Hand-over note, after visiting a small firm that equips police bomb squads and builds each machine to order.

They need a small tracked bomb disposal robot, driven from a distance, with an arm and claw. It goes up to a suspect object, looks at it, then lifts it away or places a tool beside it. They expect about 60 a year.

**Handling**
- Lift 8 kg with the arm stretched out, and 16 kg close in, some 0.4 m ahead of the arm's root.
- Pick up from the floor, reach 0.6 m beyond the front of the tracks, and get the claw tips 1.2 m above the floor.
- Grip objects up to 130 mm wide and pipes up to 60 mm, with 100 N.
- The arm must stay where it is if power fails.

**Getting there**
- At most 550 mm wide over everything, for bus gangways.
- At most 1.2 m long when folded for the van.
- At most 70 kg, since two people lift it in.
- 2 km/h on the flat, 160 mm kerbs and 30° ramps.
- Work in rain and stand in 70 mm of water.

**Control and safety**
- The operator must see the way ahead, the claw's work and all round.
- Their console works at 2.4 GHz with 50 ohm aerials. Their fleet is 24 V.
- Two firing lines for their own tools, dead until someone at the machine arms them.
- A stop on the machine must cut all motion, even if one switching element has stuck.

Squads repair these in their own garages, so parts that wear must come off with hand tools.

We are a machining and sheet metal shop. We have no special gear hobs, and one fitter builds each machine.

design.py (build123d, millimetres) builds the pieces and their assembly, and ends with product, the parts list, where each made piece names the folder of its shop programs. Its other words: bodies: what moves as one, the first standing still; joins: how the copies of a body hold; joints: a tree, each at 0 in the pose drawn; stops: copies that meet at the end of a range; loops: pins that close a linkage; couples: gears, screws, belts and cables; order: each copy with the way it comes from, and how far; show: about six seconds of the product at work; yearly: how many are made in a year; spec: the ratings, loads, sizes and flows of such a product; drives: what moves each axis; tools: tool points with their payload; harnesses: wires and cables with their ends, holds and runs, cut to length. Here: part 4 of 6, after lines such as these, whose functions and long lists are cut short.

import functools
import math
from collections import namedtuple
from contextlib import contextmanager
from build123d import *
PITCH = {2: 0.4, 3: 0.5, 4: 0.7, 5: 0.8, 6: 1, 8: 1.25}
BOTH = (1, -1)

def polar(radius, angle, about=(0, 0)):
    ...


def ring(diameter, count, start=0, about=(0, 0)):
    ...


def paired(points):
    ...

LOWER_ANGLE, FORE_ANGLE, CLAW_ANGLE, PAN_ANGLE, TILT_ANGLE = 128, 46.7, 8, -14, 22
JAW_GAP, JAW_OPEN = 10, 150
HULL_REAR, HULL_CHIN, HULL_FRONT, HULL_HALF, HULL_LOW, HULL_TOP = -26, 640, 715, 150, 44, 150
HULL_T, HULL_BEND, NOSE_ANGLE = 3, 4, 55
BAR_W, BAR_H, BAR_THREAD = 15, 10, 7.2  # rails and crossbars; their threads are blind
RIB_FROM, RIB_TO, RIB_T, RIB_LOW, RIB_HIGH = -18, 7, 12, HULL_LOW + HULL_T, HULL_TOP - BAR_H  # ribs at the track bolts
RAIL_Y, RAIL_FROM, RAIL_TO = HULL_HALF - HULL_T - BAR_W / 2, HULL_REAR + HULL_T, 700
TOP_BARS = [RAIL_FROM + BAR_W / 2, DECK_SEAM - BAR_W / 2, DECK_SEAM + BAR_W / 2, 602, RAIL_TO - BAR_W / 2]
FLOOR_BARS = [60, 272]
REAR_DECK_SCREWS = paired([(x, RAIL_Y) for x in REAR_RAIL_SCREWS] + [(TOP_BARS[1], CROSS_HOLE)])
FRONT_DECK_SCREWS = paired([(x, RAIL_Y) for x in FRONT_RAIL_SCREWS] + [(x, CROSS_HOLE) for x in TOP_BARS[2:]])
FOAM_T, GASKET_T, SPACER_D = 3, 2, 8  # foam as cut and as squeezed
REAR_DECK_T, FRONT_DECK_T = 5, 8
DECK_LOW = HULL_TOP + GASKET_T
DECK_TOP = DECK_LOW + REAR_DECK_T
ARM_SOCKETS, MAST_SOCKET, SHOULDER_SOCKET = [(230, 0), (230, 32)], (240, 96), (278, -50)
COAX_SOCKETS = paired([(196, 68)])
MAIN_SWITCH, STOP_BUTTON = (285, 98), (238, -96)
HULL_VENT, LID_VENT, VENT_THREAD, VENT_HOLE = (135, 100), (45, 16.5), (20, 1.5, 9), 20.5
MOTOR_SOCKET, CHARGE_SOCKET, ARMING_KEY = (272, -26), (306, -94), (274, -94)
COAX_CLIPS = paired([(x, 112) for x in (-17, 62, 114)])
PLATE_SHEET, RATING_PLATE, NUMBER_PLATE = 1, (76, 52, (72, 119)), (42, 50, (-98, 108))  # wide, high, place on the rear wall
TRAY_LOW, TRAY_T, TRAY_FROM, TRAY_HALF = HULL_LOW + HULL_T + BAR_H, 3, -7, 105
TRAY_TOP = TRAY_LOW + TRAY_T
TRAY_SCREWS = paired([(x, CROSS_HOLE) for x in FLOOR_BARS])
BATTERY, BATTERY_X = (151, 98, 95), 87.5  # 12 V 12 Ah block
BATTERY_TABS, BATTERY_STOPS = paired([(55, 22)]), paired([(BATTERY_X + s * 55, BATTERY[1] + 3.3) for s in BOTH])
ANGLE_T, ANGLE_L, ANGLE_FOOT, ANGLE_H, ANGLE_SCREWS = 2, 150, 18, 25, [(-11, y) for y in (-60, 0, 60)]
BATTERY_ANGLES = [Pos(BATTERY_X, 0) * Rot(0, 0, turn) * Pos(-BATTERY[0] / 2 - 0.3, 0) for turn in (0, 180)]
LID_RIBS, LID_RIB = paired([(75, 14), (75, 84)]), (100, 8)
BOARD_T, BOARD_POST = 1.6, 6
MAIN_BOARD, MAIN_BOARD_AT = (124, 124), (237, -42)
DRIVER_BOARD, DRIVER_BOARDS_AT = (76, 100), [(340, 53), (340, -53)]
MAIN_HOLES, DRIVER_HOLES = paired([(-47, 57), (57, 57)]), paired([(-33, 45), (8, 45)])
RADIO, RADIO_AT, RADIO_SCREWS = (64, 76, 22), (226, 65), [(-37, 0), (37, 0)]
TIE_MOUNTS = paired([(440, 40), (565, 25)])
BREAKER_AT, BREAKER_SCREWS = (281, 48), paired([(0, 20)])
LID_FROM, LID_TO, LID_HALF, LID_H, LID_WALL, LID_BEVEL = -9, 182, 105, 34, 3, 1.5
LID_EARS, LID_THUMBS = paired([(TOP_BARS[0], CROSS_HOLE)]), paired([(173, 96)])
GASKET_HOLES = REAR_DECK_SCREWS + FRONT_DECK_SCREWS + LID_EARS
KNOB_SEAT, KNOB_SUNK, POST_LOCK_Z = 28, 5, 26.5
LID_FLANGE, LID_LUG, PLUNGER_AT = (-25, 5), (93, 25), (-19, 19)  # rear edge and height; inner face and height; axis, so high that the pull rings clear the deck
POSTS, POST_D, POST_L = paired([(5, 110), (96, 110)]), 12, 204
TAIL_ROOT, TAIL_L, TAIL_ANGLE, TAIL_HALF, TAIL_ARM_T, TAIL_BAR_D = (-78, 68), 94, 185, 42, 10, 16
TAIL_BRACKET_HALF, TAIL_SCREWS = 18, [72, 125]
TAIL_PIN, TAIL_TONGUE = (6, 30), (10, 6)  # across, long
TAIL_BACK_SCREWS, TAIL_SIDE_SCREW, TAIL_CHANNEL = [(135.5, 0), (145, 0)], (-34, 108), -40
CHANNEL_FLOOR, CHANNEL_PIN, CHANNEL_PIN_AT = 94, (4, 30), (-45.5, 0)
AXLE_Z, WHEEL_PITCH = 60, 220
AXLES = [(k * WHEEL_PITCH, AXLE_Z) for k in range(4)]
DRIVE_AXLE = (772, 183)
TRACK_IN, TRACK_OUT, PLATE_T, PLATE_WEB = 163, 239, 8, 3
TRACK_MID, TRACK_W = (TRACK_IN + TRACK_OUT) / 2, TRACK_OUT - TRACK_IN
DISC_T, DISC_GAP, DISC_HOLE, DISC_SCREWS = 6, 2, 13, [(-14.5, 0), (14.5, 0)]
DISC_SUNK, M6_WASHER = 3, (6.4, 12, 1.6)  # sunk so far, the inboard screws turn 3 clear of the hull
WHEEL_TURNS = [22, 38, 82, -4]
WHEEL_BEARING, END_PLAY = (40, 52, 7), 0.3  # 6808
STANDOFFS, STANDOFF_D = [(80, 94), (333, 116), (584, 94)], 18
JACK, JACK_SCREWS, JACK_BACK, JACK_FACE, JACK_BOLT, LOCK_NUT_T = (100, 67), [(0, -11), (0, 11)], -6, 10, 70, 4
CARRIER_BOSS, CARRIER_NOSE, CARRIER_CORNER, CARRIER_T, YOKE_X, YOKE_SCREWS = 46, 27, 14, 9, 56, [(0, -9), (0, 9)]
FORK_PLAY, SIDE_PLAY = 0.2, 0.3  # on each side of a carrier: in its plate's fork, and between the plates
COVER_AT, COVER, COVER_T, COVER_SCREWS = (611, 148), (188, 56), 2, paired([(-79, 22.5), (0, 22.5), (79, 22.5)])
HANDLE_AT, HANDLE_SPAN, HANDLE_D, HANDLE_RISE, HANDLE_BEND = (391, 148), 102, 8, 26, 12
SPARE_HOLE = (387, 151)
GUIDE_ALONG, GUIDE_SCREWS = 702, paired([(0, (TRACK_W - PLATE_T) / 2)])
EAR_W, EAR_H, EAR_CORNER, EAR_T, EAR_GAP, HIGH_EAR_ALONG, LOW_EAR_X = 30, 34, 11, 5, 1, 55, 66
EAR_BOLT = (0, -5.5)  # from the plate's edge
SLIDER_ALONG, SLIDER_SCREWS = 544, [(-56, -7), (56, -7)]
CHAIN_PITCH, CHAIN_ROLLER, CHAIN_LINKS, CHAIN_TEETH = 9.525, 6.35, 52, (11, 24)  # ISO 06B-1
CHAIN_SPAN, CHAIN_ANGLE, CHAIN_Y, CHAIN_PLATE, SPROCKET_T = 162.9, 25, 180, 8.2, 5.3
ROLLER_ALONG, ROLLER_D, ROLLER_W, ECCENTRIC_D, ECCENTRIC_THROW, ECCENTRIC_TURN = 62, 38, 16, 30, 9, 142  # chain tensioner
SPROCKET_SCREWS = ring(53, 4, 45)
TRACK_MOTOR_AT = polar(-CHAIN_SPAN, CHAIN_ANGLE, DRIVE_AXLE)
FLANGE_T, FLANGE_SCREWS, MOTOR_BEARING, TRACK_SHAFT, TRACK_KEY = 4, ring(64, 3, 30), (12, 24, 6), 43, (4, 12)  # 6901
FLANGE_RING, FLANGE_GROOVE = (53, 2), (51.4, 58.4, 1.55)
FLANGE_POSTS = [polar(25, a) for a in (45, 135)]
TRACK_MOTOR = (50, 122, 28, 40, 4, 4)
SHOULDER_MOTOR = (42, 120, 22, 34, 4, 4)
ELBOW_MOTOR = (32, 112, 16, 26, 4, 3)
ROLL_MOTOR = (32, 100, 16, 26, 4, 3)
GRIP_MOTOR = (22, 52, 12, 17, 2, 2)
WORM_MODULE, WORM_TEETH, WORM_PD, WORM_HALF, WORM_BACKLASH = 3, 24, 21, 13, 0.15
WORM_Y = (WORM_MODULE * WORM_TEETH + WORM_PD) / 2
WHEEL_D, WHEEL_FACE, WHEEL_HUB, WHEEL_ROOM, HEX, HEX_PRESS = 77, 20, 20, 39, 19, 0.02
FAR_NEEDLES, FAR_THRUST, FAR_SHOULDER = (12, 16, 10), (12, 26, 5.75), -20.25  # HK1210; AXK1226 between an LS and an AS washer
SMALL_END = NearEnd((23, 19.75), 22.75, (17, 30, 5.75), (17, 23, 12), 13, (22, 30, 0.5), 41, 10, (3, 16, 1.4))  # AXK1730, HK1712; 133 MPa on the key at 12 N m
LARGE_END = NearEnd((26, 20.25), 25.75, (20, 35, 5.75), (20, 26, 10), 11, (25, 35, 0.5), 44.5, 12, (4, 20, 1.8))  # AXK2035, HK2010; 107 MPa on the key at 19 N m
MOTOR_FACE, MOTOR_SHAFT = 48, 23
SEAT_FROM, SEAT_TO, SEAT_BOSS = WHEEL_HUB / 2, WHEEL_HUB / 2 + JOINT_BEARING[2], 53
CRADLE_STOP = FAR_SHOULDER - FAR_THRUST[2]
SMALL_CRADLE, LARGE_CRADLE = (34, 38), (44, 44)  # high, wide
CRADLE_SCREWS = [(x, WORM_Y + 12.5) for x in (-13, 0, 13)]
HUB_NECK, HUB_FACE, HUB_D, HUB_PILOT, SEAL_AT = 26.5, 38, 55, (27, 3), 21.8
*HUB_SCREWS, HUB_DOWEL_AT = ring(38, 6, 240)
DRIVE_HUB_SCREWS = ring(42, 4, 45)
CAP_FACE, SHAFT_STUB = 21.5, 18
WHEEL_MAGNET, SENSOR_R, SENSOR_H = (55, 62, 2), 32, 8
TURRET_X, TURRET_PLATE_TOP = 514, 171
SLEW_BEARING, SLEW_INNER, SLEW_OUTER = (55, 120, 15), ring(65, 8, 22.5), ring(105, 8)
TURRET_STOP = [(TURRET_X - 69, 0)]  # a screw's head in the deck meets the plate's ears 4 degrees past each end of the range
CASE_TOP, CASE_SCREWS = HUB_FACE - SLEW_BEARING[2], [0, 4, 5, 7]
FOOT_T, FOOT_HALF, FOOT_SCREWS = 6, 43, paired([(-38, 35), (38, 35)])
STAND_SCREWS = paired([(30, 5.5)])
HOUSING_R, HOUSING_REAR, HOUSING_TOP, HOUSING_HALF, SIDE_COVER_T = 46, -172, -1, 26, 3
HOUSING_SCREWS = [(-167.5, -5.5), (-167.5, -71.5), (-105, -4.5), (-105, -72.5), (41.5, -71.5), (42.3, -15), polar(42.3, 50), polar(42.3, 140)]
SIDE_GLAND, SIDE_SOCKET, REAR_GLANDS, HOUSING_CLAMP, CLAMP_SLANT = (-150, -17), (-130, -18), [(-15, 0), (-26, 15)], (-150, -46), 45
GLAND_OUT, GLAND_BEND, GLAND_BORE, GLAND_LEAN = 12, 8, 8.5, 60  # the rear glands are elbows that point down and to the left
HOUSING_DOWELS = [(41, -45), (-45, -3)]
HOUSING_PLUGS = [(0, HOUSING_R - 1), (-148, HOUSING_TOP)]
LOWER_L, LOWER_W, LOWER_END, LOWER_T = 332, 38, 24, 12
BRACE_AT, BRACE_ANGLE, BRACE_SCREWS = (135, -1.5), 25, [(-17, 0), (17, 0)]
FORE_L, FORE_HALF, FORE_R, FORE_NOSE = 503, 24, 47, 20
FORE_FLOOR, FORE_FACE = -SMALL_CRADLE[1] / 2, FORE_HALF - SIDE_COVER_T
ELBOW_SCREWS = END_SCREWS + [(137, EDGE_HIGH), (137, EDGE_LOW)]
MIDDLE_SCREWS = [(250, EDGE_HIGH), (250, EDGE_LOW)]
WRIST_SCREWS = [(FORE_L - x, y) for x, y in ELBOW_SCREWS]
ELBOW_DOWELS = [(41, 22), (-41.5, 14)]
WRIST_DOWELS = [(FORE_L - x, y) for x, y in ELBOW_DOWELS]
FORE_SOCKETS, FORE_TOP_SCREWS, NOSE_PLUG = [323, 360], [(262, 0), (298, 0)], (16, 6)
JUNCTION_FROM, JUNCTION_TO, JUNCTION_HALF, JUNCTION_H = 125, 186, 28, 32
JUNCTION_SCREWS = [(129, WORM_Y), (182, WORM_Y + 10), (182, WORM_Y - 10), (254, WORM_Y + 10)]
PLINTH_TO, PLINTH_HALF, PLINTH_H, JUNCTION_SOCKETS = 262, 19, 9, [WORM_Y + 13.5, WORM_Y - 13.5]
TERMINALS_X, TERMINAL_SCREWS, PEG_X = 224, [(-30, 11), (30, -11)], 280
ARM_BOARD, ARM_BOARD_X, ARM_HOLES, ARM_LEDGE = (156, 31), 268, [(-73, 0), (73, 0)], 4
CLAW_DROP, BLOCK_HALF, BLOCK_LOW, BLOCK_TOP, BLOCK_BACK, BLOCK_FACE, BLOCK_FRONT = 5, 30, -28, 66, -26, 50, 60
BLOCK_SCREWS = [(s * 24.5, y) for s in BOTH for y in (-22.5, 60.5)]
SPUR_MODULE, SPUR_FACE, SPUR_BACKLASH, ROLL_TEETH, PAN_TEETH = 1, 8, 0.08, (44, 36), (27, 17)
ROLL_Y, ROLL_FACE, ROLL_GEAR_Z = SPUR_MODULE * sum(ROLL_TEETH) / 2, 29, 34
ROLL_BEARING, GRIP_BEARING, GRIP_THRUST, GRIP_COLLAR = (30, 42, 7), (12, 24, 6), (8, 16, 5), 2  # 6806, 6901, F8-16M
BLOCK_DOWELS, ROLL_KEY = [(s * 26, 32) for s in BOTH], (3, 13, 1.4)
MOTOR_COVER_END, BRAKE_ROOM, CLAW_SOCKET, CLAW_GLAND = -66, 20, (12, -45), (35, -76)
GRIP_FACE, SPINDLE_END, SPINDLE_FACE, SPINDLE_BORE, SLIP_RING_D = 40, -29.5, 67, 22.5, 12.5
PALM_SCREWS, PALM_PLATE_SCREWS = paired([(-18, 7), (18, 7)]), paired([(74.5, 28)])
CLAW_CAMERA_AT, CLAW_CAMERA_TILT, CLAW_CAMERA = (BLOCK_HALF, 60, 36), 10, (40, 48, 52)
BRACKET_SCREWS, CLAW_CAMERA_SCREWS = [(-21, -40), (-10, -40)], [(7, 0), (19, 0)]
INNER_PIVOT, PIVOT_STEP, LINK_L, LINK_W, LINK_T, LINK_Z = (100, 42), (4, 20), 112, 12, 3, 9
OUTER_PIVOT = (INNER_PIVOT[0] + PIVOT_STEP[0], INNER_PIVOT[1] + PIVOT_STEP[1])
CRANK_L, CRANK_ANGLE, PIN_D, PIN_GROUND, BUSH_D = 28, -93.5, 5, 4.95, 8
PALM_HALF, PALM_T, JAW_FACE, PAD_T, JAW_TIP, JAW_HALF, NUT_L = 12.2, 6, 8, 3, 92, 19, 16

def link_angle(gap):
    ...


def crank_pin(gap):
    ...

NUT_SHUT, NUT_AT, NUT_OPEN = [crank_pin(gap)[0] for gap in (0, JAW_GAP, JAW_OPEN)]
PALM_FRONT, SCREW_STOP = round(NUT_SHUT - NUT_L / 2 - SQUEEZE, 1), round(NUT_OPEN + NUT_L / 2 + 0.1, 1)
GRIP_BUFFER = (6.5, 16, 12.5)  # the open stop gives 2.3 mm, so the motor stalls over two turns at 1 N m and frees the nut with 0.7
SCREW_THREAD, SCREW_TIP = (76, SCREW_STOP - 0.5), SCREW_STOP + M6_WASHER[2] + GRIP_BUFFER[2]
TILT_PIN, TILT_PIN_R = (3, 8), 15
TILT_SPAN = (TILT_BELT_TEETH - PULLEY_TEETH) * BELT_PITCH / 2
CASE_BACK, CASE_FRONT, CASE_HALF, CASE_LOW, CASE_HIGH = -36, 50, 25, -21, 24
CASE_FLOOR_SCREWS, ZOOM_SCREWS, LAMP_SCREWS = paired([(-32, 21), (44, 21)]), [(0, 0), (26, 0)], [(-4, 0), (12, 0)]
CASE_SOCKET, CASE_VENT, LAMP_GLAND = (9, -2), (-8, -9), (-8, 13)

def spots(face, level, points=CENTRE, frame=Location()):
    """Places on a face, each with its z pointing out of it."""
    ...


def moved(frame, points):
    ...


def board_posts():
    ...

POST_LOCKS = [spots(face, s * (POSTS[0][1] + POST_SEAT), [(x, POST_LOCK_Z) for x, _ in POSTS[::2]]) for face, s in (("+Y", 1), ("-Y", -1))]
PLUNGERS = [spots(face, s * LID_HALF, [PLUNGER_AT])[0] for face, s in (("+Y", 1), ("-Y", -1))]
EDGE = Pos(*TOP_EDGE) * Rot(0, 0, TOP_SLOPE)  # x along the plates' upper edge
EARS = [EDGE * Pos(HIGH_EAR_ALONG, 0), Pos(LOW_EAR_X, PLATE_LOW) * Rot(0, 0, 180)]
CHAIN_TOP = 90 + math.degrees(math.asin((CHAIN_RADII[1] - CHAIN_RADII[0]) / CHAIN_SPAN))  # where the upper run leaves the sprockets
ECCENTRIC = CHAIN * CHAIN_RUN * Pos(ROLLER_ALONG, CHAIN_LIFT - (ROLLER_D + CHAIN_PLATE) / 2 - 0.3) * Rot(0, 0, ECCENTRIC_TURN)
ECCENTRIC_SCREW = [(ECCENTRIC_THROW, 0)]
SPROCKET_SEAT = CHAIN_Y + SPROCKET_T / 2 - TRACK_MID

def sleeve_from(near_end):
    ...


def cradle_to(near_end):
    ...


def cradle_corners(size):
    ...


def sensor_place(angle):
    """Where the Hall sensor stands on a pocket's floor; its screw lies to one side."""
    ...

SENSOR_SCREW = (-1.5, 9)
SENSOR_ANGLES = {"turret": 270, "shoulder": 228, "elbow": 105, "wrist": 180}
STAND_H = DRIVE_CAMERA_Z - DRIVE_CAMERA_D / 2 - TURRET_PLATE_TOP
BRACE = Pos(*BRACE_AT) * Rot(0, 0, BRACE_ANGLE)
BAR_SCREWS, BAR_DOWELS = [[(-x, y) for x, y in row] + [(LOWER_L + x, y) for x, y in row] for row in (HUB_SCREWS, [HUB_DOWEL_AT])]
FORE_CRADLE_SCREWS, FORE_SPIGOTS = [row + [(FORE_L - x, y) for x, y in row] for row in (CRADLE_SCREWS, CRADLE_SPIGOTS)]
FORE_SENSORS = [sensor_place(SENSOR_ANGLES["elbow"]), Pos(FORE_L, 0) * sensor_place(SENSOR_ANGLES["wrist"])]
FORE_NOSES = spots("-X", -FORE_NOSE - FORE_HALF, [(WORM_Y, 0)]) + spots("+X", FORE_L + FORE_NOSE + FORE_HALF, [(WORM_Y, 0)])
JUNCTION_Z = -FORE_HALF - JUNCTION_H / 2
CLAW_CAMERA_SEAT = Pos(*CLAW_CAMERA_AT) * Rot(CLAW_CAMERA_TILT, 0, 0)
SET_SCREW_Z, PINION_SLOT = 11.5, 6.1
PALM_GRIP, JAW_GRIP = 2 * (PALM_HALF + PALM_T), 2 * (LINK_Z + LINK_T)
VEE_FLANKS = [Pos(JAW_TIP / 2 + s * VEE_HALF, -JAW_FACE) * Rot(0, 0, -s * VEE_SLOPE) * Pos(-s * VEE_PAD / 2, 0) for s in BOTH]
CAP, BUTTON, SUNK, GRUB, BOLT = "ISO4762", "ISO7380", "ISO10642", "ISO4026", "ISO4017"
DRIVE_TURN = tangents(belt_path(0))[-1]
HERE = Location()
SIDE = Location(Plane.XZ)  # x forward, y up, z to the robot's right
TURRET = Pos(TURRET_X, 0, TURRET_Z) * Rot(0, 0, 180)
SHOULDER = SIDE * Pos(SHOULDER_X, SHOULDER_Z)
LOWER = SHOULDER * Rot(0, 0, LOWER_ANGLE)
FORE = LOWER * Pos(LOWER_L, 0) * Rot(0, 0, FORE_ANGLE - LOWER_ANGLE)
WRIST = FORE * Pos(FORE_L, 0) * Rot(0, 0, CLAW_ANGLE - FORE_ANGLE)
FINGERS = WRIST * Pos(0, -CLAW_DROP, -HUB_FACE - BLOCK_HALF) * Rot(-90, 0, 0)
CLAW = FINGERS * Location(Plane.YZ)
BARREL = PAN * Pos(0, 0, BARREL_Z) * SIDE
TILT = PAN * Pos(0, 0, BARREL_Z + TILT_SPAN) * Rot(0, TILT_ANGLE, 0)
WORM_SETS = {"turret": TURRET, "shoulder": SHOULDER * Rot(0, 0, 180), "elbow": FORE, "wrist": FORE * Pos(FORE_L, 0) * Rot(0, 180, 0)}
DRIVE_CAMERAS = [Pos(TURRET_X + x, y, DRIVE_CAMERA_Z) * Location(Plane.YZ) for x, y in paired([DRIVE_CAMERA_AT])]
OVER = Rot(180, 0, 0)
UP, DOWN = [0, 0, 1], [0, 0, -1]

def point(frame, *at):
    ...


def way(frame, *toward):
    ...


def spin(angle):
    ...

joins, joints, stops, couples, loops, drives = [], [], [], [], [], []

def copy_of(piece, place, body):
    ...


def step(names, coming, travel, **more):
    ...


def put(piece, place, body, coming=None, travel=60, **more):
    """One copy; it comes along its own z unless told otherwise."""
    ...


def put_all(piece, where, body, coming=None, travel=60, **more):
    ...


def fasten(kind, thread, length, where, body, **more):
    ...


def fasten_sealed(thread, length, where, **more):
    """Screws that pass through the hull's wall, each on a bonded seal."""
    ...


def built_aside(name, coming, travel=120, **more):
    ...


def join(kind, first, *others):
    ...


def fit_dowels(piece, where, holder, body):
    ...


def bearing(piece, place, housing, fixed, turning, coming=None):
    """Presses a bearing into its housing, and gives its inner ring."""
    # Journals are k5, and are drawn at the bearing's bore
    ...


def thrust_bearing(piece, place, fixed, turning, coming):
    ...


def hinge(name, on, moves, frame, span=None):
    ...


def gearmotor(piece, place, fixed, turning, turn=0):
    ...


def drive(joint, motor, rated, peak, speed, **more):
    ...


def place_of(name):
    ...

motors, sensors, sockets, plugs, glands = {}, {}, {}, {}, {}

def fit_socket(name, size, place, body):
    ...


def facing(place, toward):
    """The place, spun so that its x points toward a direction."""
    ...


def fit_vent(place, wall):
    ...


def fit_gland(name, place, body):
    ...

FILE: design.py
def worm_set(joint, body, moved_body, motor, wheel_turn, coming, sense):
    """Cradle, bearings, worm and motor. The throated wheel is meshed with the worm first, at wheel_turn, and goes in with it."""
    frame, turning, large = WORM_SETS[joint], joint + " worm", joint == "shoulder"
    size, near_end, (*_, circle, screws, thread) = (LARGE_CRADLE, LARGE_END, SHOULDER_MOTOR) if large else (SMALL_CRADLE, SMALL_END, ELBOW_MOTOR)
    kind, bearings = ("Shoulder", "Shoulder") if large else ("Worm", "Near")
    axis = frame * Location(Plane((0, WORM_Y, 0), x_dir=(0, -1, 0), z_dir=(1, 0, 0)))
    turn, seat, sleeve_end = WORM_TEETH * (wheel_turn - 90), axis * Pos(0, 0, MOTOR_FACE) * OVER, sleeve_from(near_end) + near_end.sleeve
    floor = frame * (OVER if Vector(coming).dot(Vector(way(frame))) > 0 else HERE)
    with built_aside(joint + " cartridge", coming):
        holder = put(kind + " cradle", frame, body)
        join("press", holder, put("Far needle bearing", axis * Pos(0, 0, CRADLE_STOP) * OVER, body, travel=20))
        thrust_bearing("Far thrust bearing", axis * Pos(0, 0, FAR_SHOULDER) * OVER, body, turning, way(axis))
        worm = put("Shoulder worm" if large else "Worm", axis * spin(turn), turning, travel=90)
        thrust_bearing(bearings + " thrust bearing", axis * Pos(0, 0, near_end.shoulder), body, turning, way(axis))
        with built_aside(joint + " sleeve", way(axis), 30):
            join("press", put(kind + " sleeve", axis * Pos(0, 0, sleeve_from(near_end)), body),
                 put(bearings + " needle bearing", axis * Pos(0, 0, sleeve_end - near_end.needles[2]), body, travel=20))
        put(kind + " shim", axis * Pos(0, 0, sleeve_end), body, travel=20)  # picked to leave 0.04 of end play
        with built_aside(joint + " motor", way(axis), 40):
            put("Shoulder motor plate" if large else "Motor plate", seat, body)
            pair = gearmotor(motor, seat, body, turning, -turn)
            fasten(SUNK, thread, 12 if large else 10, spots("+Z", MOTOR_FACE - cradle_to(near_end), ring(circle, screws), seat), body)
        fasten(CAP, thread, 4 * thread, spots("+X", MOTOR_FACE, cradle_corners(size), frame), body)
        with built_aside(joint + " wheel", way(frame, 0, -1, 0), 30):
            wheel = put("Worm wheel", frame * spin(wheel_turn), moved_body)
            join("glue", wheel, put("Magnet", floor * Pos(0, 0, WHEEL_FACE / 2 - WHEEL_MAGNET[2]), moved_body))
    hinge(turning, body, turning, axis)
    couples.append({"follows": turning, "drive": joint, "ratio": sense * WORM_TEETH, "between": [worm, wheel]})
    return wheel, pair


def fit_sensor(joint, place, body):
    sensors[joint] = put("Hall sensor", place, body)
    fasten(BUTTON, 3, 6, spots("+Z", 2.5, [SENSOR_SCREW], place), body)


def fit_hubs(joint, place, wheel, inner_rings):
    """Presses the long shaft through the wheel, and a hub onto each of its ends, the right one first."""
    shaft = put("Long shaft", place, "lower link", travel=80)
    join("press", shaft, wheel)
    for side, end, inner_ring in zip(("right", "left"), (place, place * OVER), inner_rings):
        with built_aside(f"{side} {joint} hub", way(end), 50):
            hub = put("Bar hub", end, "lower link")
            fit_dowels("Hub dowel", spots("+Z", HUB_FACE, [HUB_DOWEL_AT], end), hub, "lower link")
            put("Hub seal", end * Pos(0, 0, SEAL_AT), "lower link", way(end, *DOWN), 20)
        join("press", hub, inner_ring, shaft)


def assemble_hull():
    belly = put("Hull belly", HERE, "hull")
    for x in FLOOR_BARS:
        join("weld", belly, put("Crossbar", Pos(x, 0, TRAY_LOW - BAR_H / 2), "hull", travel=120))
    rails = []
    for s in BOTH:  # TIG welded
        side = put("Hull side", SIDE * Pos(0, 0, s * (HULL_HALF - HULL_T / 2) - HULL_T / 2), "hull", [0, -s, 0])
        ribs = [put(piece, SIDE * Pos(x, 0, s * (HULL_HALF - HULL_T - RIB_T / 2)), "hull", UP, 120)
                for piece, (x, _) in zip(("End rib", "Middle rib", "End rib"), STANDOFFS)]
        rails.append(put("Hull rail", Pos(0, -s * RAIL_Y, HULL_TOP - BAR_H / 2), "hull"))
        join("weld", side, belly, rails[-1], *ribs)
        join("weld", rails[-1], *ribs)
        join("weld", belly, rails[-1], *ribs)
    for x in TOP_BARS:
        join("weld", put("Crossbar", Pos(x, 0, HULL_TOP - BAR_H / 2), "hull"), *rails, *[belly] * (x == TOP_BARS[0]))
    for piece, (*_, at) in (("Rating plate", RATING_PLATE), ("Number plate", NUMBER_PLATE)):
        join("glue", belly, put(piece, spots("-X", HULL_REAR, [at])[0], "hull"))
    for face, s in (("+Y", 1), ("-Y", -1)):
        fit_vent(spots(face, s * HULL_HALF, [HULL_VENT])[0], HULL_T)
    root = SIDE * Pos(*TAIL_ROOT) * spin(TAIL_ANGLE)  # the tail is pinned at one angle
    with built_aside("tail", [-1, 0, 0]):
        bracket = put("Tail bracket", SIDE, "hull")
        fit_dowels("Channel pin", spots("+Y", CHANNEL_FLOOR, [CHANNEL_PIN_AT], SIDE), bracket, "hull")
        fasten(BUTTON, 4, 8, spots("-X", TAIL_CHANNEL, TAIL_BACK_SCREWS, SIDE), "hull")
        for face, s in (("+Z", 1), ("-Z", -1)):
            fasten(BUTTON, 4, 8, spots(face, s * TAIL_BRACKET_HALF, [TAIL_SIDE_SCREW], SIDE), "hull")
        put("Tail shaft", root, "hull", travel=90)
        join("press", bracket, put("Tail pin", spots("+Y", TAIL_ROOT[1] - TAIL_PIN[1] / 2, [(TAIL_ROOT[0], 0)], SIDE)[0], "hull"))
        for side in (root, root * OVER):
            put("Tail sleeve", side * Pos(0, 0, TAIL_BRACKET_HALF), "hull")
            put("Tail arm", side * Pos(0, 0, TAIL_HALF), "hull")
            if side is root:
                put("Tail bar", root * Pos(TAIL_L, 0, -TAIL_HALF), "hull", way(root, *DOWN), 90)
            fasten(BUTTON, 6, 20, spots("+Z", TAIL_HALF + TAIL_ARM_T, [(0, 0), (TAIL_L, 0)], side), "hull")
    fasten_sealed(6, 16, spots("+X", HULL_REAR + HULL_T, [(0, z) for z in TAIL_SCREWS]))


def across(s, at, y, turn=0, outward=True):
    """A place on the right (s = 1) or left track, y from the middle plane, with z pointing outward or inward."""
    return SIDE * Pos(*at, s * y) * spin(turn) * (HERE if (s > 0) == outward else OVER)


def fit_discs(wheels, their_bodies, end):
    for wheel, body in zip(wheels, their_bodies):
        seat = place_of(wheel) * end * Pos(0, 0, TRACK_W / 2 + DISC_GAP)
        put("Drive disc" if wheel.startswith("Drive") else "Road disc", seat, body)
        put_all("Disc washer", spots("+Z", DISC_T - DISC_SUNK, DISC_SCREWS, seat), body)
        fasten(BUTTON, 6, 16, spots("+Z", DISC_T - DISC_SUNK + M6_WASHER[2], DISC_SCREWS, seat), body)


def assemble_track(s, side):
    out, inward, inside, outside = [0, -s, 0], [0, s, 0], TRACK_IN + PLATE_T, TRACK_OUT - PLATE_T
    track, rotor, wheels = side + " track", side + " motor", [f"{side} wheel {k + 1}" for k in range(len(AXLES))]
    seats = list(zip(AXLES[1:] + [DRIVE_AXLE], wheels[1:] + [track]))
    slider, jack, flange = EDGE * Pos(SLIDER_ALONG, 0), across(s, JACK, TRACK_MID), across(s, TRACK_MOTOR_AT, HULL_HALF, 90 - s * 90)
    sprocket_turn = CHAIN_ANGLE + CHAIN_TOP + 5 * 360 / CHAIN_TEETH[0]  # its set screw points up
    small_screws = moved(Pos(*JACK), JACK_SCREWS) + moved(slider, SLIDER_SCREWS)
    plate = put(side.title() + " inner plate", SIDE * Pos(0, 0, s * TRACK_IN), "hull")
    inner_rings = [bearing("Wheel bearing", across(s, at, inside - WHEEL_BEARING[2]), plate, "hull", body) for at, body in seats]
    outboard = bearing("Motor bearing", across(s, TRACK_MOTOR_AT, inside - MOTOR_BEARING[2]), plate, "hull", rotor)
    put("Belt slider", SIDE * slider * Pos(0, 0, s * TRACK_MID), "hull", out)
    put_all("Standoff", [across(s, at, inside) for at in STANDOFFS], "hull")

    with built_aside(side + " drive wheel", out):
        drum = put("Drive wheel", across(s, DRIVE_AXLE, TRACK_MID, DRIVE_TURN), track)
        large = put("Wheel sprocket", SIDE * Pos(*DRIVE_AXLE, s * CHAIN_Y) * spin(DRIVE_TURN), track, inward)
        fasten(CAP, 4, 12, spots("-Z", SPROCKET_SEAT - SPROCKET_T, SPROCKET_SCREWS, place_of(drum)), track)
    with built_aside(side + " idler", out):  # the jack slides its carriers to tension or free the belt; fixed here
        road = [put("Idler wheel", across(s, AXLES[0], TRACK_MID, WHEEL_TURNS[0]), wheels[0])]
        for name, y, outward in (("inner", inside + SIDE_PLAY, True), ("outer", outside - SIDE_PLAY, False)):
            place = across(s, AXLES[0], y, outward=outward)
            with built_aside(f"{side} {name} carrier", way(place, *DOWN), 40):
                carrier = put("Carrier", place, "hull")
                join("press", road[0], bearing("Wheel bearing", place * Pos(0, 0, CARRIER_T - WHEEL_BEARING[2]), carrier, "hull", wheels[0]))
            if outward:
                put("Yoke", SIDE * Pos(YOKE_X, AXLE_Z, s * TRACK_MID), "hull", [1, 0, 0])
            fasten(SUNK, 4, 16, spots("-Z", 0, moved(Pos(YOKE_X, 0), YOKE_SCREWS), place), "hull")
        with built_aside(side + " jack", [1, 0, 0], 30):  # two nuts jammed behind the block take the belt's pull, and the one in the window locks the bolt
            fasten(BOLT, 8, JACK_BOLT, spots("+X", JACK_FACE + LOCK_NUT_T + 2, frame=jack), "hull")
            put("Lock nut", spots("+X", JACK_FACE, frame=jack)[0], "hull", [-1, 0, 0], JACK_BOLT)
            put("Jack block", jack, "hull", [-1, 0, 0], JACK_BOLT)
            for k in (1, 2):
                put("Lock nut", spots("+X", JACK_BACK - k * LOCK_NUT_T, frame=jack)[0], "hull", [-1, 0, 0])
    fasten(SUNK, 4, 16, [across(s, at, TRACK_IN, outward=False) for at in small_screws], "hull")
    fasten(SUNK, 5, 20, [across(s, JACK, TRACK_IN, outward=False)], "hull")
    road += [copy_of("Road wheel", across(s, at, TRACK_MID, turn), body) for at, turn, body in zip(AXLES[1:], WHEEL_TURNS[1:], wheels[1:])]
    step(road[1:3], out, 90)
    step([road[3], copy_of("Chain guard", SIDE * Pos(0, 0, s * TRACK_MID), "hull")], out, 90)
    fit_discs(road + [drum], wheels + [track], OVER)
    with built_aside(rotor, inward, 60):
        put("Motor flange", flange, "hull")
        put("Flange seal", flange * Pos(0, 0, FLANGE_GROOVE[2] / 2), "hull", inward)
        motor = gearmotor("Track gearmotor", across(s, TRACK_MOTOR_AT, HULL_HALF), "hull", rotor, s * sprocket_turn)
        fasten(SUNK, 4, 12, spots("+Z", FLANGE_T, ring(*TRACK_MOTOR[3:5]), flange), "hull")
    join("press", motor[1], outboard)
    fasten(SUNK, 4, 16, [across(s, at, inside) for at in moved(Pos(*TRACK_MOTOR_AT), FLANGE_POSTS)], "hull")
    tensioner = SIDE * ECCENTRIC * Pos(0, 0, s * inside) * (HERE if s > 0 else OVER)
    with built_aside(side + " chain tensioner", out):
        put("Chain eccentric", tensioner, "hull")
        put("Chain roller", tensioner * Pos(0, 0, 0.15), "hull", inward)
    fasten(CAP, 6, 25, spots("+Z", ROLLER_W + 3, ECCENTRIC_SCREW, tensioner), "hull")
    put("Sprocket key", place_of(motor[1]), rotor, way(place_of(motor[1]), 1, 0, 0), 12)
    small = put("Motor sprocket", across(s, TRACK_MOTOR_AT, CHAIN_Y, sprocket_turn), rotor)
    fasten(GRUB, 4, 5, spots("-X", -11, [(0, 10)], place_of(small)), rotor)
    chain = put("Drive chain", SIDE * Pos(*TRACK_MOTOR_AT, s * CHAIN_Y) * spin(CHAIN_ANGLE), "hull", in_place="wound")

    with built_aside(side + " side plate", out, 60):
        plate = put(side.title() + " side plate", SIDE * Pos(0, 0, s * TRACK_OUT), "hull")
        outer_rings = [bearing("Wheel bearing", across(s, at, outside), plate, "hull", body, inward) for at, body in seats]
        fasten(GRUB, 4, 6, [across(s, SPARE_HOLE, TRACK_OUT)], "hull")  # blanks the hole for an accessory
        feet = [(HANDLE_AT[0] + t * HANDLE_SPAN / 2, HANDLE_AT[1]) for t in BOTH]
        put_all("Wide washer", [across(s, at, TRACK_OUT) for at in feet], "hull")
        put("Handle", across(s, HANDLE_AT, TRACK_OUT + 1.5), "hull")
        fasten(CAP, 4, 16, [across(s, at, outside, outward=False) for at in feet], "hull")
    for wheel, *rings in zip(road[1:] + [drum], inner_rings, outer_rings):
        join("press", wheel, *rings)
    fasten(SUNK, 8, 20, [across(s, at, TRACK_OUT) for at in STANDOFFS], "hull")
    fasten(SUNK, 4, 16, [across(s, at, TRACK_OUT) for at in small_screws], "hull")
    fasten(SUNK, 5, 20, [across(s, JACK, TRACK_OUT)], "hull")
    cover = across(s, COVER_AT, TRACK_OUT)
    put("Chain cover", cover, "hull")
    fasten(BUTTON, 3, 10, spots("+Z", COVER_T, COVER_SCREWS, cover), "hull")
    guide = spots("+Y", 0, [(GUIDE_ALONG, s * TRACK_MID)], SIDE * EDGE)[0]
    put("Belt guide", guide, "hull")
    fasten(SUNK, 4, 12, spots("+Z", 5, GUIDE_SCREWS, guide), "hull")
    # With the idler let off, the belt slides on from the side, front end first; the jack then tightens it, and the rear ears go on
    belt, ply = [put(piece, SIDE * Pos(0, 0, s * TRACK_MID), "hull", in_place="wound") for piece in ("Track belt", "Belt ply")]
    join("overmould", belt, ply)
    for face in (HERE, Rot(0, 180, 0)):
        ears = [SIDE * edge * Pos(0, 0, s * TRACK_MID) * face * Pos(0, 0, TRACK_W / 2) for edge in EARS]
        put_all("Belt ear", ears, "hull", travel=20)
        fasten(BOLT, 5, 12, [ear * Pos(*EAR_BOLT, EAR_T) for ear in ears], "hull")
    fit_discs(road + [drum], wheels + [track], HERE)

    for at, body in zip(AXLES + [DRIVE_AXLE, TRACK_MOTOR_AT], wheels + [track, rotor]):
        hinge(body, "hull", body, SIDE * Pos(*at, s * (CHAIN_Y if body == rotor else TRACK_MID)) * OVER)
    couples.append({"follows": rotor, "drive": track, "between": [small, large], "belt": chain})
    couples.extend({"follows": body, "drive": track, "between": [wheel, drum], "belt": belt} for wheel, body in zip(road, wheels))
    drive(track, motor, 12.5, 25, 650, brake=True)


def mount_track(s, side):
    with built_aside(side + " track", [0, -s, 0], 160):
        assemble_track(s, side)
        put_all("Hull spacer", [across(s, at, HULL_HALF) for at in STANDOFFS], "hull", [0, s, 0])
    fasten_sealed(8, 50, [across(s, at, HULL_HALF - HULL_T - RIB_T, outward=False) for at in STANDOFFS], path=[[0, 65 * s, 0], [0, 0, 200]])
    for at, aside in zip(moved(Pos(*TRACK_MOTOR_AT), FLANGE_SCREWS), (5, -10, 30)):
        fasten_sealed(4, 8, [across(s, at, HULL_HALF - HULL_T, outward=False)], path=[[0, 40 * s, 0], [aside, 0, 0], [0, 0, 200]])


def assemble_electrics():
    put("Tray", Pos(0, 0, TRAY_LOW), "hull", travel=120)
    fasten(SUNK, 4, 8, spots("+Z", TRAY_TOP, TRAY_SCREWS), "hull")
    put_all("Board post", spots("+Z", TRAY_TOP, BATTERY_STOPS), "hull", travel=120)
    for place in BATTERY_ANGLES:
        put("Battery angle", Pos(0, 0, TRAY_TOP) * place, "hull", travel=120)
        fasten(BUTTON, 4, 6, spots("+Z", TRAY_TOP + ANGLE_T, ANGLE_SCREWS, place), "hull")
    for side, place in zip(("left", "right"), spots("+Z", TRAY_TOP, paired([(BATTERY_X, BATTERY[1] / 2 + 0.3)]))):
        with built_aside(side + " battery", UP):
            join("glue", put("Battery", place, "hull"), put("Lifting loop", place, "hull"))
    for piece, at, screws in (("Radio", RADIO_AT, RADIO_SCREWS), ("Breaker", BREAKER_AT, BREAKER_SCREWS)):
        put(piece, Pos(*at, TRAY_TOP), "hull", travel=120)
        fasten(BUTTON, 3, 6, spots("+Z", TRAY_TOP + 3, screws, Pos(*at)), "hull")
    put_all("Board post", spots("+Z", TRAY_TOP, board_posts()), "hull", travel=120)
    for piece, at, holes in [("Driver board", at, DRIVER_HOLES) for at in DRIVER_BOARDS_AT] + [("Main board", MAIN_BOARD_AT, MAIN_HOLES)]:
        board = Pos(*at, TRAY_TOP + BOARD_POST)
        put(piece, board, "hull", path=[[0, 0, 160]] if piece == "Main board" else [[0, 0, 40], [-30, 0, 0], [0, 0, 120]])
        fasten(BUTTON, 3, 6, spots("+Z", BOARD_T, holes, board), "hull")
    join("glue", "Hull belly-1", *put_all("Tie mount", spots("+Z", HULL_LOW + HULL_T, TIE_MOUNTS), "hull", travel=130))
    put("Deck gasket", Pos(0, 0, HULL_TOP), "hull")
    put_all("Deck spacer", spots("+Z", HULL_TOP, GASKET_HOLES), "hull")


def assemble_turret():
    plate = Pos(TURRET_X, 0, DECK_LOW)
    slew = TURRET * Pos(0, 0, CASE_TOP)
    with built_aside("turret", UP, path=[[0, 0, 5], [14, 0, 0], [0, 0, 145]]):
        deck = put("Front deck", Pos(0, 0, DECK_LOW), "hull")
        step([copy_of("Slew bearing outer ring", slew, "hull"), copy_of("Slew bearing inner ring", slew, "turret")], DOWN, 40)
        fasten(CAP, 5, 16, spots("-Z", 5.4, [p for k, p in enumerate(SLEW_OUTER) if k not in CASE_SCREWS], slew), "hull")
        join("press", deck, put("Turret seal", plate, "hull"))
        with built_aside("turret plate", UP, 60):
            put("Turret plate", plate, "turret")
            hub = put("Drive hub", TURRET * spin(270), "turret", DOWN)
            fasten(CAP, 5, 14, spots("-Z", HUB_NECK + 5.5, DRIVE_HUB_SCREWS, TURRET), "turret")
        fasten(CAP, 5, 20, spots("+Z", TURRET_PLATE_TOP - DECK_LOW - 9, SLEW_INNER, plate), "turret")
        shaft = put("Short shaft", TURRET * spin(270), "turret", DOWN)
        with built_aside("turret case", DOWN, 70):
            case = put("Turret case", TURRET, "hull")
            inner = bearing("Joint bearing", TURRET * Pos(0, 0, -SEAT_TO), case, "hull", "turret")
            fit_sensor("turret", TURRET * Pos(0, 0, FORE_FLOOR) * sensor_place(SENSOR_ANGLES["turret"]), "hull")
            wheel, motor = worm_set("turret", "hull", "turret", "Wrist gearmotor", 270, UP, 1)
            fasten(SUNK, 4, 10, spots("-Z", -FORE_HALF, CRADLE_SCREWS, TURRET), "hull")
        join("press", shaft, hub, wheel)
        join("press", inner, put("Shaft cap", TURRET * OVER, "turret"))
        fasten(SUNK, 6, 70, spots("-Z", -CAP_FACE, frame=TURRET), "turret")
        fasten(CAP, 5, 70, spots("-Z", -FORE_HALF, [SLEW_OUTER[k] for k in CASE_SCREWS], TURRET), "hull")
    fasten(SUNK, 4, 16, spots("+Z", DECK_LOW + FRONT_DECK_T, FRONT_DECK_SCREWS), "hull")
    fasten(CAP, 6, 10, spots("+Z", DECK_LOW + FRONT_DECK_T, TURRET_STOP), "hull")
    hinge("turret", "hull", "turret", plate, [-90, 90])
    drive("turret", motor, 50, 80, 16, brake=True)


def assemble_rear_deck():
    with built_aside("rear deck", UP):
        join("glue", put("Rear deck", Pos(0, 0, DECK_LOW), "hull"), put("Lid gasket", Pos(0, 0, DECK_TOP - GASKET_T), "hull"))
        for name, size, at in [("arm", "M17", ARM_SOCKETS[0]), ("tools", "M17", ARM_SOCKETS[1]), ("mast", "M12", MAST_SOCKET),
                               ("shoulder", "M12", SHOULDER_SOCKET), ("motor", "M12L", MOTOR_SOCKET), ("charger", "M12T", CHARGE_SOCKET),
                               ("left antenna", "SMA", COAX_SOCKETS[0]), ("right antenna", "SMA", COAX_SOCKETS[1])]:
            fit_socket("deck " + name, size, Pos(*at, DECK_TOP), "hull")
        put("Dust cap", place_of(sockets["deck charger"]), "hull")
        put("Main switch", Pos(*MAIN_SWITCH, DECK_TOP), "hull")
        put("Arming switch", Pos(*ARMING_KEY, DECK_TOP), "hull")
        put("Stop button", Pos(*STOP_BUTTON, DECK_TOP), "hull")
    fasten(SUNK, 4, 12, spots("+Z", DECK_TOP, REAR_DECK_SCREWS), "hull")
    put_all("Cable clip", [Pos(x, y, DECK_TOP) * spin(180 * (y < 0)) for x, y in COAX_CLIPS], "hull")
    fasten(BUTTON, 4, 6, spots("+Z", DECK_TOP + 1.5, COAX_CLIPS), "hull")
    with built_aside("battery lid", UP):
        lid = put("Battery lid", Pos(0, 0, DECK_TOP), "hull")
        join("glue", lid, *put_all("Battery pad", spots("-Z", DECK_TOP, LID_RIBS), "hull"))
        put_all("Frame post", spots("+Z", DECK_TOP + LID_H, POSTS), "hull")
        fasten(CAP, 5, 20, spots("-Z", DECK_TOP + LID_H - 10, POSTS), "hull")
        fit_vent(spots("+X", LID_TO, [LID_VENT], place_of(lid))[0], LID_WALL)
        for locks, plunger in zip(POST_LOCKS, PLUNGERS):
            fasten(GRUB, 4, 5, [place_of(lid) * lock * Pos(0, 0, -0.5) for lock in locks], "hull")  # they lock the posts' screws
            place = facing(place_of(lid) * plunger, DOWN)  # the two plungers take a cable reel
            step([copy_of("Plunger body", place, "hull"), copy_of("Plunger pin", place, "hull")], way(place), 30)
    fasten(CAP, 4, 16, spots("+Z", DECK_TOP + LID_FLANGE[1], LID_EARS), "hull")
    put_all("Knob washer", spots("+Z", DECK_TOP + LID_H - KNOB_SUNK, LID_THUMBS), "hull")
    put_all("Lid knob", spots("+Z", DECK_TOP + LID_H - KNOB_SUNK + 1, LID_THUMBS), "hull")


def assemble_shoulder():
    right = way(SIDE)
    with built_aside("shoulder", UP):
        housing = put("Shoulder housing", SHOULDER, "turret")
        fit_dowels("Cover dowel", spots("+Z", HOUSING_HALF - SIDE_COVER_T, HOUSING_DOWELS, SHOULDER), housing, "turret")
        left_ring = bearing("Joint bearing", SHOULDER * Pos(0, 0, -SEAT_TO), housing, "turret", "lower link")
        fit_sensor("shoulder", SHOULDER * Pos(0, 0, FORE_FLOOR) * sensor_place(SENSOR_ANGLES["shoulder"]), "turret")
        wheel, motor = worm_set("shoulder", "turret", "lower link", "Shoulder gearmotor", LOWER_ANGLE - 120, right, 1)
        fasten(SUNK, 4, 10, spots("-Z", -HOUSING_HALF, CRADLE_SCREWS, WORM_SETS["shoulder"]), "turret")
        put_all("Large gland", [facing(place, (0, *polar(1, GLAND_LEAN - 90))) for place in spots("-X", HOUSING_REAR, REAR_GLANDS, SHOULDER)], "turret")
        fit_socket("shoulder", "M12", spots("-Z", -HOUSING_HALF, [SIDE_SOCKET], SHOULDER)[0], "turret")
        put_all("Filler plug", [spots("+Y", y, [(x, 0)], SHOULDER)[0] for x, y in HOUSING_PLUGS], "turret")
        with built_aside("shoulder cover", right, 60):
            cover = put("Shoulder cover", SHOULDER, "turret")
            right_ring = bearing("Joint bearing", SHOULDER * Pos(0, 0, SEAT_TO) * OVER, cover, "turret", "lower link")
            fit_gland("right camera", spots("+Z", HOUSING_HALF, [SIDE_GLAND], SHOULDER)[0], "turret")
        fasten(BUTTON, 3, 8, spots("+Z", HOUSING_HALF, HOUSING_SCREWS, SHOULDER), "turret")
    fasten(CAP, 6, 16, spots("+Z", TURRET_PLATE_TOP + FOOT_T, FOOT_SCREWS, Pos(TURRET_X, 0)), "turret")
    fit_hubs("shoulder", LOWER * spin(180), wheel, (right_ring, left_ring))
    hinge("shoulder", "turret", "lower link", SHOULDER, [62 - LOWER_ANGLE, 175 - LOWER_ANGLE])
    drive("shoulder", motor, 180, 250, 14, brake=True)

def assemble_forearm():
    right, left, elbow = way(SIDE), way(SIDE, *DOWN), LOWER * Pos(LOWER_L, 0)
    turns = {"elbow": LOWER_ANGLE - FORE_ANGLE, "wrist": FORE_ANGLE - CLAW_ANGLE - 60}
    arm = put("Forearm", FORE, "forearm")
    fit_dowels("Cover dowel", spots("+Z", FORE_FACE, ELBOW_DOWELS + WRIST_DOWELS, FORE), arm, "forearm")
    with built_aside("junction box", left, 60):
        put("Junction box", FORE, "forearm")
        for name, place in zip(("arm", "tools"), spots("-X", JUNCTION_FROM, [(y, JUNCTION_Z) for y in JUNCTION_SOCKETS], FORE)):
            fit_socket("junction " + name, "M17", place, "forearm")
        terminals = FORE * Pos(TERMINALS_X, WORM_Y, -FORE_HALF - PLINTH_H)
        step([copy_of("Tool terminals", terminals, "forearm"), copy_of("Terminal keys", terminals, "forearm")], left, 40)
        fasten(BUTTON, 3, 10, spots("-Z", -4, TERMINAL_SCREWS, terminals), "forearm")
    fasten(BUTTON, 3, 10, spots("+Z", FORE_FLOOR, JUNCTION_SCREWS, FORE), "forearm")
    for name, place in zip(("spare", "claw"), spots("+Y", WORM_Y + FORE_HALF, [(x, 0) for x in FORE_SOCKETS], FORE)):
        fit_socket("forearm " + name, "M12", place, "forearm")
    put("Dust cap", place_of(sockets["forearm spare"]), "forearm")
    put("Tool peg", spots("-Z", -FORE_HALF, [(PEG_X, WORM_Y)], FORE)[0], "forearm")
    fasten(BUTTON, 6, 16, spots("+Z", FORE_FLOOR, [(PEG_X, WORM_Y)], FORE), "forearm")
    fasten(BUTTON, 4, 6, spots("+Y", WORM_Y + FORE_HALF, FORE_TOP_SCREWS, FORE), "forearm")  # blank the holes for the aiming camera
    for nose in FORE_NOSES:
        put("Nose plug", FORE * nose, "forearm", travel=20)
    rings, wheels = {}, {}
    for joint, x, motor, body, sensor, rating in (("elbow", 0, "Elbow gearmotor", "lower link", FORE_SENSORS[0], (110, 160)),
                                                  ("wrist", FORE_L, "Wrist gearmotor", "claw block", FORE_SENSORS[1], (50, 80))):
        rings[joint] = bearing("Joint bearing", FORE * Pos(x, 0, -SEAT_TO), arm, "forearm", body)
        fit_sensor(joint, FORE * Pos(0, 0, FORE_FLOOR) * sensor, "forearm")
        wheels[joint], pair = worm_set(joint, "forearm", body, motor, turns[joint], right, -1)
        drive(joint, pair, *rating, 16, brake=True)
    fasten(SUNK, 4, 10, spots("-Z", -FORE_HALF, FORE_CRADLE_SCREWS, FORE), "forearm")
    board = FORE * Pos(ARM_BOARD_X, WORM_Y, FORE_FLOOR + ARM_LEDGE)
    put("Arm board", board, "forearm")
    fasten(BUTTON, 3, 6, spots("+Z", BOARD_T, ARM_HOLES, board), "forearm")

    wrist = WORM_SETS["wrist"] * spin(FORE_ANGLE - CLAW_ANGLE)
    with built_aside("claw", left, 60):
        hub = assemble_claw(wrist)
    join("press", hub, rings["wrist"])
    join("press", put("Short shaft", wrist, "claw block", right, 80), wheels["wrist"], hub)
    cap = put("Shaft cap", wrist * OVER, "claw block")
    fasten(SUNK, 6, 70, spots("-Z", -CAP_FACE, frame=wrist), "claw block")
    for joint, x, body in (("elbow", 0, "lower link"), ("wrist", FORE_L, "claw block")):
        with built_aside(joint + " cover", right, 40):
            cover = put(joint.title() + " cover", FORE, "forearm")
            rings[joint + " cover"] = bearing("Joint bearing", FORE * Pos(x, 0, SEAT_TO) * OVER, cover, "forearm", body)
    join("press", cap, rings["wrist cover"])
    put("Middle cover", FORE, "forearm")
    fasten(SUNK, 3, 8, spots("+Z", FORE_HALF, ELBOW_SCREWS + MIDDLE_SCREWS + WRIST_SCREWS, FORE), "forearm")
    fit_hubs("elbow", elbow, wheels["elbow"], (rings["elbow cover"], rings["elbow"]))
    included = 180 - LOWER_ANGLE + FORE_ANGLE
    hinge("elbow", "lower link", "forearm", FORE, [8 - included, 178 - included])  # the controller keeps the claw off the tracks
    hinge("wrist", "forearm", "claw block", WRIST, [FORE_ANGLE - CLAW_ANGLE + s * 90 for s in (-1, 1)])


def spur_stage(joint, fixed, motor, frame, toward, teeth, z, gear_turn):
    """A gearmotor that stands in a direction from the gear's axis; its key or flats drive the pinion, which retaining compound keeps on."""
    turn = toward + 180 + (180 - (gear_turn - toward) * teeth[0]) / teeth[1]
    axis = frame * spin(toward) * Pos(SPUR_MODULE * sum(teeth) / 2, 0) * spin(-90)
    pair = gearmotor(joint.title() + " gearmotor", axis * Pos(0, 0, z[0]), fixed, joint + " motor", turn - toward + 90)
    kind, length = (CAP, 6) if motor[5] == 2 else (SUNK, 10)
    fasten(kind, motor[5], length, spots("+Z", z[1], ring(*motor[3:5]), axis), fixed)
    pinion = put(joint.title() + " pinion", axis * Pos(0, 0, z[2]) * spin(turn - toward + 90), joint + " motor")
    join("glue", pinion, pair[1])
    hinge(joint + " motor", fixed, joint + " motor", place_of(pinion))
    couples.append({"follows": joint + " motor", "drive": joint, "ratio": -teeth[0] / teeth[1], "between": [pinion, joint.title() + " gear-1"]})
    return pair


def assemble_claw(wrist):
    ahead, back = way(CLAW), way(CLAW, *DOWN)
    body = put("Claw block", CLAW, "claw block")
    fit_dowels("Cover dowel", spots("+Z", BLOCK_FACE, BLOCK_DOWELS, CLAW), body, "claw block")
    hub = put("Drive hub", wrist, "claw block", way(SIDE))
    fasten(CAP, 5, 14, spots("-Z", HUB_NECK + 5.5, DRIVE_HUB_SCREWS, wrist), "claw block")
    put("Hub seal", wrist * Pos(0, 0, SEAL_AT), "claw block", way(SIDE), 20)
    motor = spur_stage("roll", "claw block", ROLL_MOTOR, CLAW, 90, ROLL_TEETH, (ROLL_FACE, ROLL_FACE + 4, ROLL_GEAR_Z), 0)
    rear = bearing("Roll bearing", CLAW * Pos(0, 0, BLOCK_BACK), body, "claw block", "roll", back)
    with built_aside("roll spindle", ahead):
        spindle = put("Roll spindle", CLAW, "roll")
        grip = gearmotor("Grip gearmotor", CLAW * Pos(0, 0, GRIP_FACE), "roll", "grip screw")
        fasten(CAP, 2, 6, spots("+Z", GRIP_FACE + 3, ring(*GRIP_MOTOR[3:5]), CLAW), "roll")
        with built_aside("claw front", back):
            front = bearing("Roll bearing", CLAW * Pos(0, 0, BLOCK_FRONT - ROLL_BEARING[2]), put("Claw front", CLAW, "claw block"), "claw block", "roll")
        gear = put("Roll gear", CLAW * Pos(0, 0, ROLL_GEAR_Z), "roll", back, 100)
        fasten(GRUB, 4, 6, spots("+X", 19, [(0, SET_SCREW_Z)], place_of(gear)), "roll")
    join("press", spindle, front, rear)
    fasten(SUNK, 4, 16, spots("+Z", BLOCK_FRONT, BLOCK_SCREWS, CLAW), "claw block")
    join("snap", put("Spindle ring", CLAW * Pos(0, 0, BLOCK_BACK - 1.5), "roll", back, 20), spindle)
    stator, rotor = copy_of("Slip ring stator", CLAW, "claw block"), copy_of("Slip ring rotor", CLAW, "roll")
    step([stator, rotor], back, 40)
    join("press", rotor, spindle)
    with built_aside("motor cover", back, 60):
        cover = put("Motor cover", CLAW, "claw block")
        join("glue", cover, put("Slip ring mount", CLAW * Pos(0, 0, MOTOR_COVER_END + 2), "claw block"))
        fit_gland("claw camera", spots("+X", 21, [CLAW_GLAND], CLAW)[0], "claw block")
        fit_socket("claw", "M12", spots("+X", 21, [CLAW_SOCKET], CLAW)[0], "claw block")
    fasten(BUTTON, 3, 8, spots("-Z", BLOCK_BACK - 3, BLOCK_SCREWS, CLAW), "claw block")
    hinge("roll", "claw block", "roll", CLAW)
    drive("roll", motor, 8, 12, 60, brake=True)

    with built_aside("grip screw", ahead):
        screw, seat = put("Grip screw", CLAW, "grip screw"), CLAW * Pos(0, 0, SPINDLE_FACE - GRIP_BEARING[2])
        races = [copy_of("Grip bearing outer ring", seat, "roll"), copy_of("Grip bearing inner ring", seat, "grip screw")]
        step(races, back, 40)
    join("press", races[0], spindle)
    join("press", races[1], screw)
    thrust_bearing("Grip thrust bearing", CLAW * Pos(0, 0, SPINDLE_FACE + GRIP_COLLAR), "roll", "grip screw", ahead)
    put("Palm block", CLAW, "roll", travel=80)
    fasten(CAP, 4, 16, spots("+Z", SPINDLE_FACE + 10, PALM_SCREWS, CLAW), "roll")
    nut = put("Grip nut", FINGERS * Pos(NUT_AT, 0), "grip nut", ahead)
    washer = put("Disc washer", CLAW * Pos(0, 0, SCREW_STOP), "grip screw")
    put("Grip buffer", CLAW * Pos(0, 0, SCREW_TIP - GRIP_BUFFER[2]), "grip screw")
    put("Wide washer", CLAW * Pos(0, 0, SCREW_TIP), "grip screw")
    fasten(CAP, 4, 10, [CLAW * Pos(0, 0, SCREW_TIP + 1.5)], "grip screw")
    span = [round(NUT_SHUT - NUT_AT, 2), round(NUT_OPEN - NUT_AT, 2)]
    joints.append({"name": "grip", "type": "slide", "on": "roll", "moves": "grip nut", "at": point(place_of(nut)), "axis": ahead, "range": span})
    stops.extend({"joint": "grip", "at": at, "between": pair} for at, pair in zip(span, (["Jaw pad-1", "Jaw pad-2"], [nut, washer])))
    hinge("grip screw", "roll", "grip screw", seat)
    couples.append({"follows": "grip screw", "drive": "grip", "ratio": -360 / PITCH[8], "between": [screw, nut]})
    drive("grip", grip, 1000, 1650, 4)
    assemble_fingers()
    camera = CLAW * CLAW_CAMERA_SEAT
    with built_aside("claw camera", way(CLAW, 1, 0, 0)):
        put("Claw camera bracket", camera, "claw block")
        put("Claw camera", camera, "claw block")
        fasten(CAP, 3, 12, spots("-Z", -CLAW_CAMERA[2] / 2 - 7, CLAW_CAMERA_SCREWS, camera), "claw block")
    fasten(CAP, 4, 16, spots("+X", 8, BRACKET_SCREWS, camera), "claw block")
    return hub


def link_pair(piece, place, body):
    bush = put("Link bush", place, body)
    crank = [put("Crank pin", place * Pos(*polar(CRANK_L, CRANK_ANGLE), -JAW_GRIP / 2), body)] if piece == "Inner link" else []
    for s in BOTH:
        join("press", put(piece, place * Pos(0, 0, s * (LINK_Z + LINK_T / 2)), body, way(place, 0, 0, s)), bush, *crank)


def fit_pins(piece, grip, points, body):
    for at in points:
        pin = put(piece, FINGERS * Pos(*at), body)
        clips = [FINGERS * Pos(*at) * end * Pos(0, 0, grip / 2 + 0.12) * spin(180) for end in (HERE, OVER)]
        join("snap", pin, *put_all("Pin clip", clips, body, way(FINGERS, -1, 0, 0), 10))


def assemble_fingers():
    angle = link_angle(JAW_GAP)
    for s, side, frame in ((1, "left", FINGERS), (-1, "right", FINGERS * OVER)):
        inner, outer, finger = side + " inner link", side + " outer link", side + " jaw"
        roots = [frame * Pos(*at) * spin(angle) for at in (INNER_PIVOT, OUTER_PIVOT)]
        tips = [polar(LINK_L, angle, at) for at in (INNER_PIVOT, OUTER_PIVOT)]
        with built_aside(side + " finger", way(frame, 0, 1, 0)):
            jaw = put("Jaw", frame * Pos(*tips[0]), finger)
            join("glue", jaw, put("Jaw pad", spots("-Y", -JAW_FACE, frame=place_of(jaw))[0], finger))
            join("glue", jaw, *[put("Vee pad", spots("-Y", 0, frame=place_of(jaw) * flank)[0], finger, travel=15) for flank in VEE_FLANKS])
            for piece, root, body in zip(("Inner link", "Outer link"), roots, (inner, outer)):
                with built_aside(body, way(root, -1, 0, 0), 40):
                    link_pair(piece, root, body)
                hinge(body, "roll", body, root)
            fit_pins("Jaw pin", JAW_GRIP, [(x, s * y) for x, y in tips], finger)
        hinge(finger, inner, finger, frame * Pos(*tips[0]))
        loops.append({"between": [outer, finger], "at": point(frame, *tips[1]), "axis": way(frame)})
        loops.append({"between": ["grip nut", inner], "type": "slot", "at": point(frame, *crank_pin(JAW_GAP)), "axis": way(frame), "along": way(frame, 0, 1, 0)})
    for frame in (FINGERS, FINGERS * OVER):
        put("Palm plate", frame * Pos(0, 0, PALM_HALF), "roll")
        fasten(SUNK, 4, 16, spots("+Z", PALM_HALF + PALM_T, PALM_PLATE_SCREWS, frame), "roll")
    fit_pins("Palm pin", PALM_GRIP, paired([INNER_PIVOT, OUTER_PIVOT]), "roll")


def assemble_arm():
    left, brace = way(SIDE, *DOWN), moved(BRACE, BRACE_SCREWS)
    head = HUB_FACE + LOWER_T - 5
    put("Right bar", LOWER * Pos(0, 0, HUB_FACE), "lower link")
    put("Brace", LOWER * BRACE, "lower link", left)
    with built_aside("forearm", left):
        assemble_forearm()
    fasten(CAP, 5, 16, spots("+Z", head, BAR_SCREWS + brace, LOWER), "lower link")
    put("Left bar", LOWER * Pos(0, 0, -HUB_FACE), "lower link", left)
    fasten(CAP, 5, 16, spots("-Z", -head, BAR_SCREWS + brace, LOWER), "lower link")
    for camera, side in zip(DRIVE_CAMERAS, ("left", "right")):
        stand = Pos(camera.position.X, camera.position.Y, TURRET_PLATE_TOP)
        with built_aside(side + " drive camera", UP):
            put("Camera stand", stand, "turret")
            put("Drive camera", camera, "turret", UP)
            fasten(CAP, 5, 16, spots("-Z", STAND_H - 8, frame=stand), "turret")
            fit_socket(side + " camera", "M8", spots("-Z", -38, frame=camera)[0], "turret")
        fasten(CAP, 4, 16, spots("+Z", 7, STAND_SCREWS, stand), "turret")


def assemble_camera():
    case = put("Camera case", TILT, "tilt")
    fit_gland("lamp", spots("-X", CASE_BACK, [LAMP_GLAND], TILT)[0], "tilt")
    put("Lamp", TILT * Pos(0, 0, CASE_HIGH), "tilt")
    fasten(BUTTON, 3, 8, spots("-Z", CASE_HIGH - 3, LAMP_SCREWS, TILT), "tilt")
    join("glue", case, put("Camera window", TILT * Location(Plane.YZ.offset(CASE_FRONT - 2)), "tilt"))
    pins = [put("Drive trunnion", BARREL * Pos(0, TILT_SPAN, -CASE_HALF) * OVER, "tilt"), put("Idle trunnion", BARREL * Pos(0, TILT_SPAN, CASE_HALF), "tilt")]
    join("press", case, *pins, put("Tilt pin", spots("-Y", 4.5 - CASE_HALF, [(0, TILT_PIN_R)], TILT)[0], "tilt", travel=20))
    fit_socket("camera", "M8", spots("-X", CASE_BACK, [CASE_SOCKET], TILT)[0], "tilt")
    put("Vent plug", spots("-X", CASE_BACK, [CASE_VENT], TILT)[0], "tilt")
    with built_aside("camera floor", way(TILT, *DOWN), 60):
        put("Camera floor", TILT * Pos(0, 0, CASE_LOW - 3), "tilt")
        put("Zoom camera", TILT, "tilt")
        fasten(BUTTON, 3, 8, spots("-Z", CASE_LOW - 3, ZOOM_SCREWS, TILT), "tilt")
    fasten(BUTTON, 3, 8, spots("-Z", CASE_LOW - 3, CASE_FLOOR_SCREWS, TILT), "tilt")
    return pins
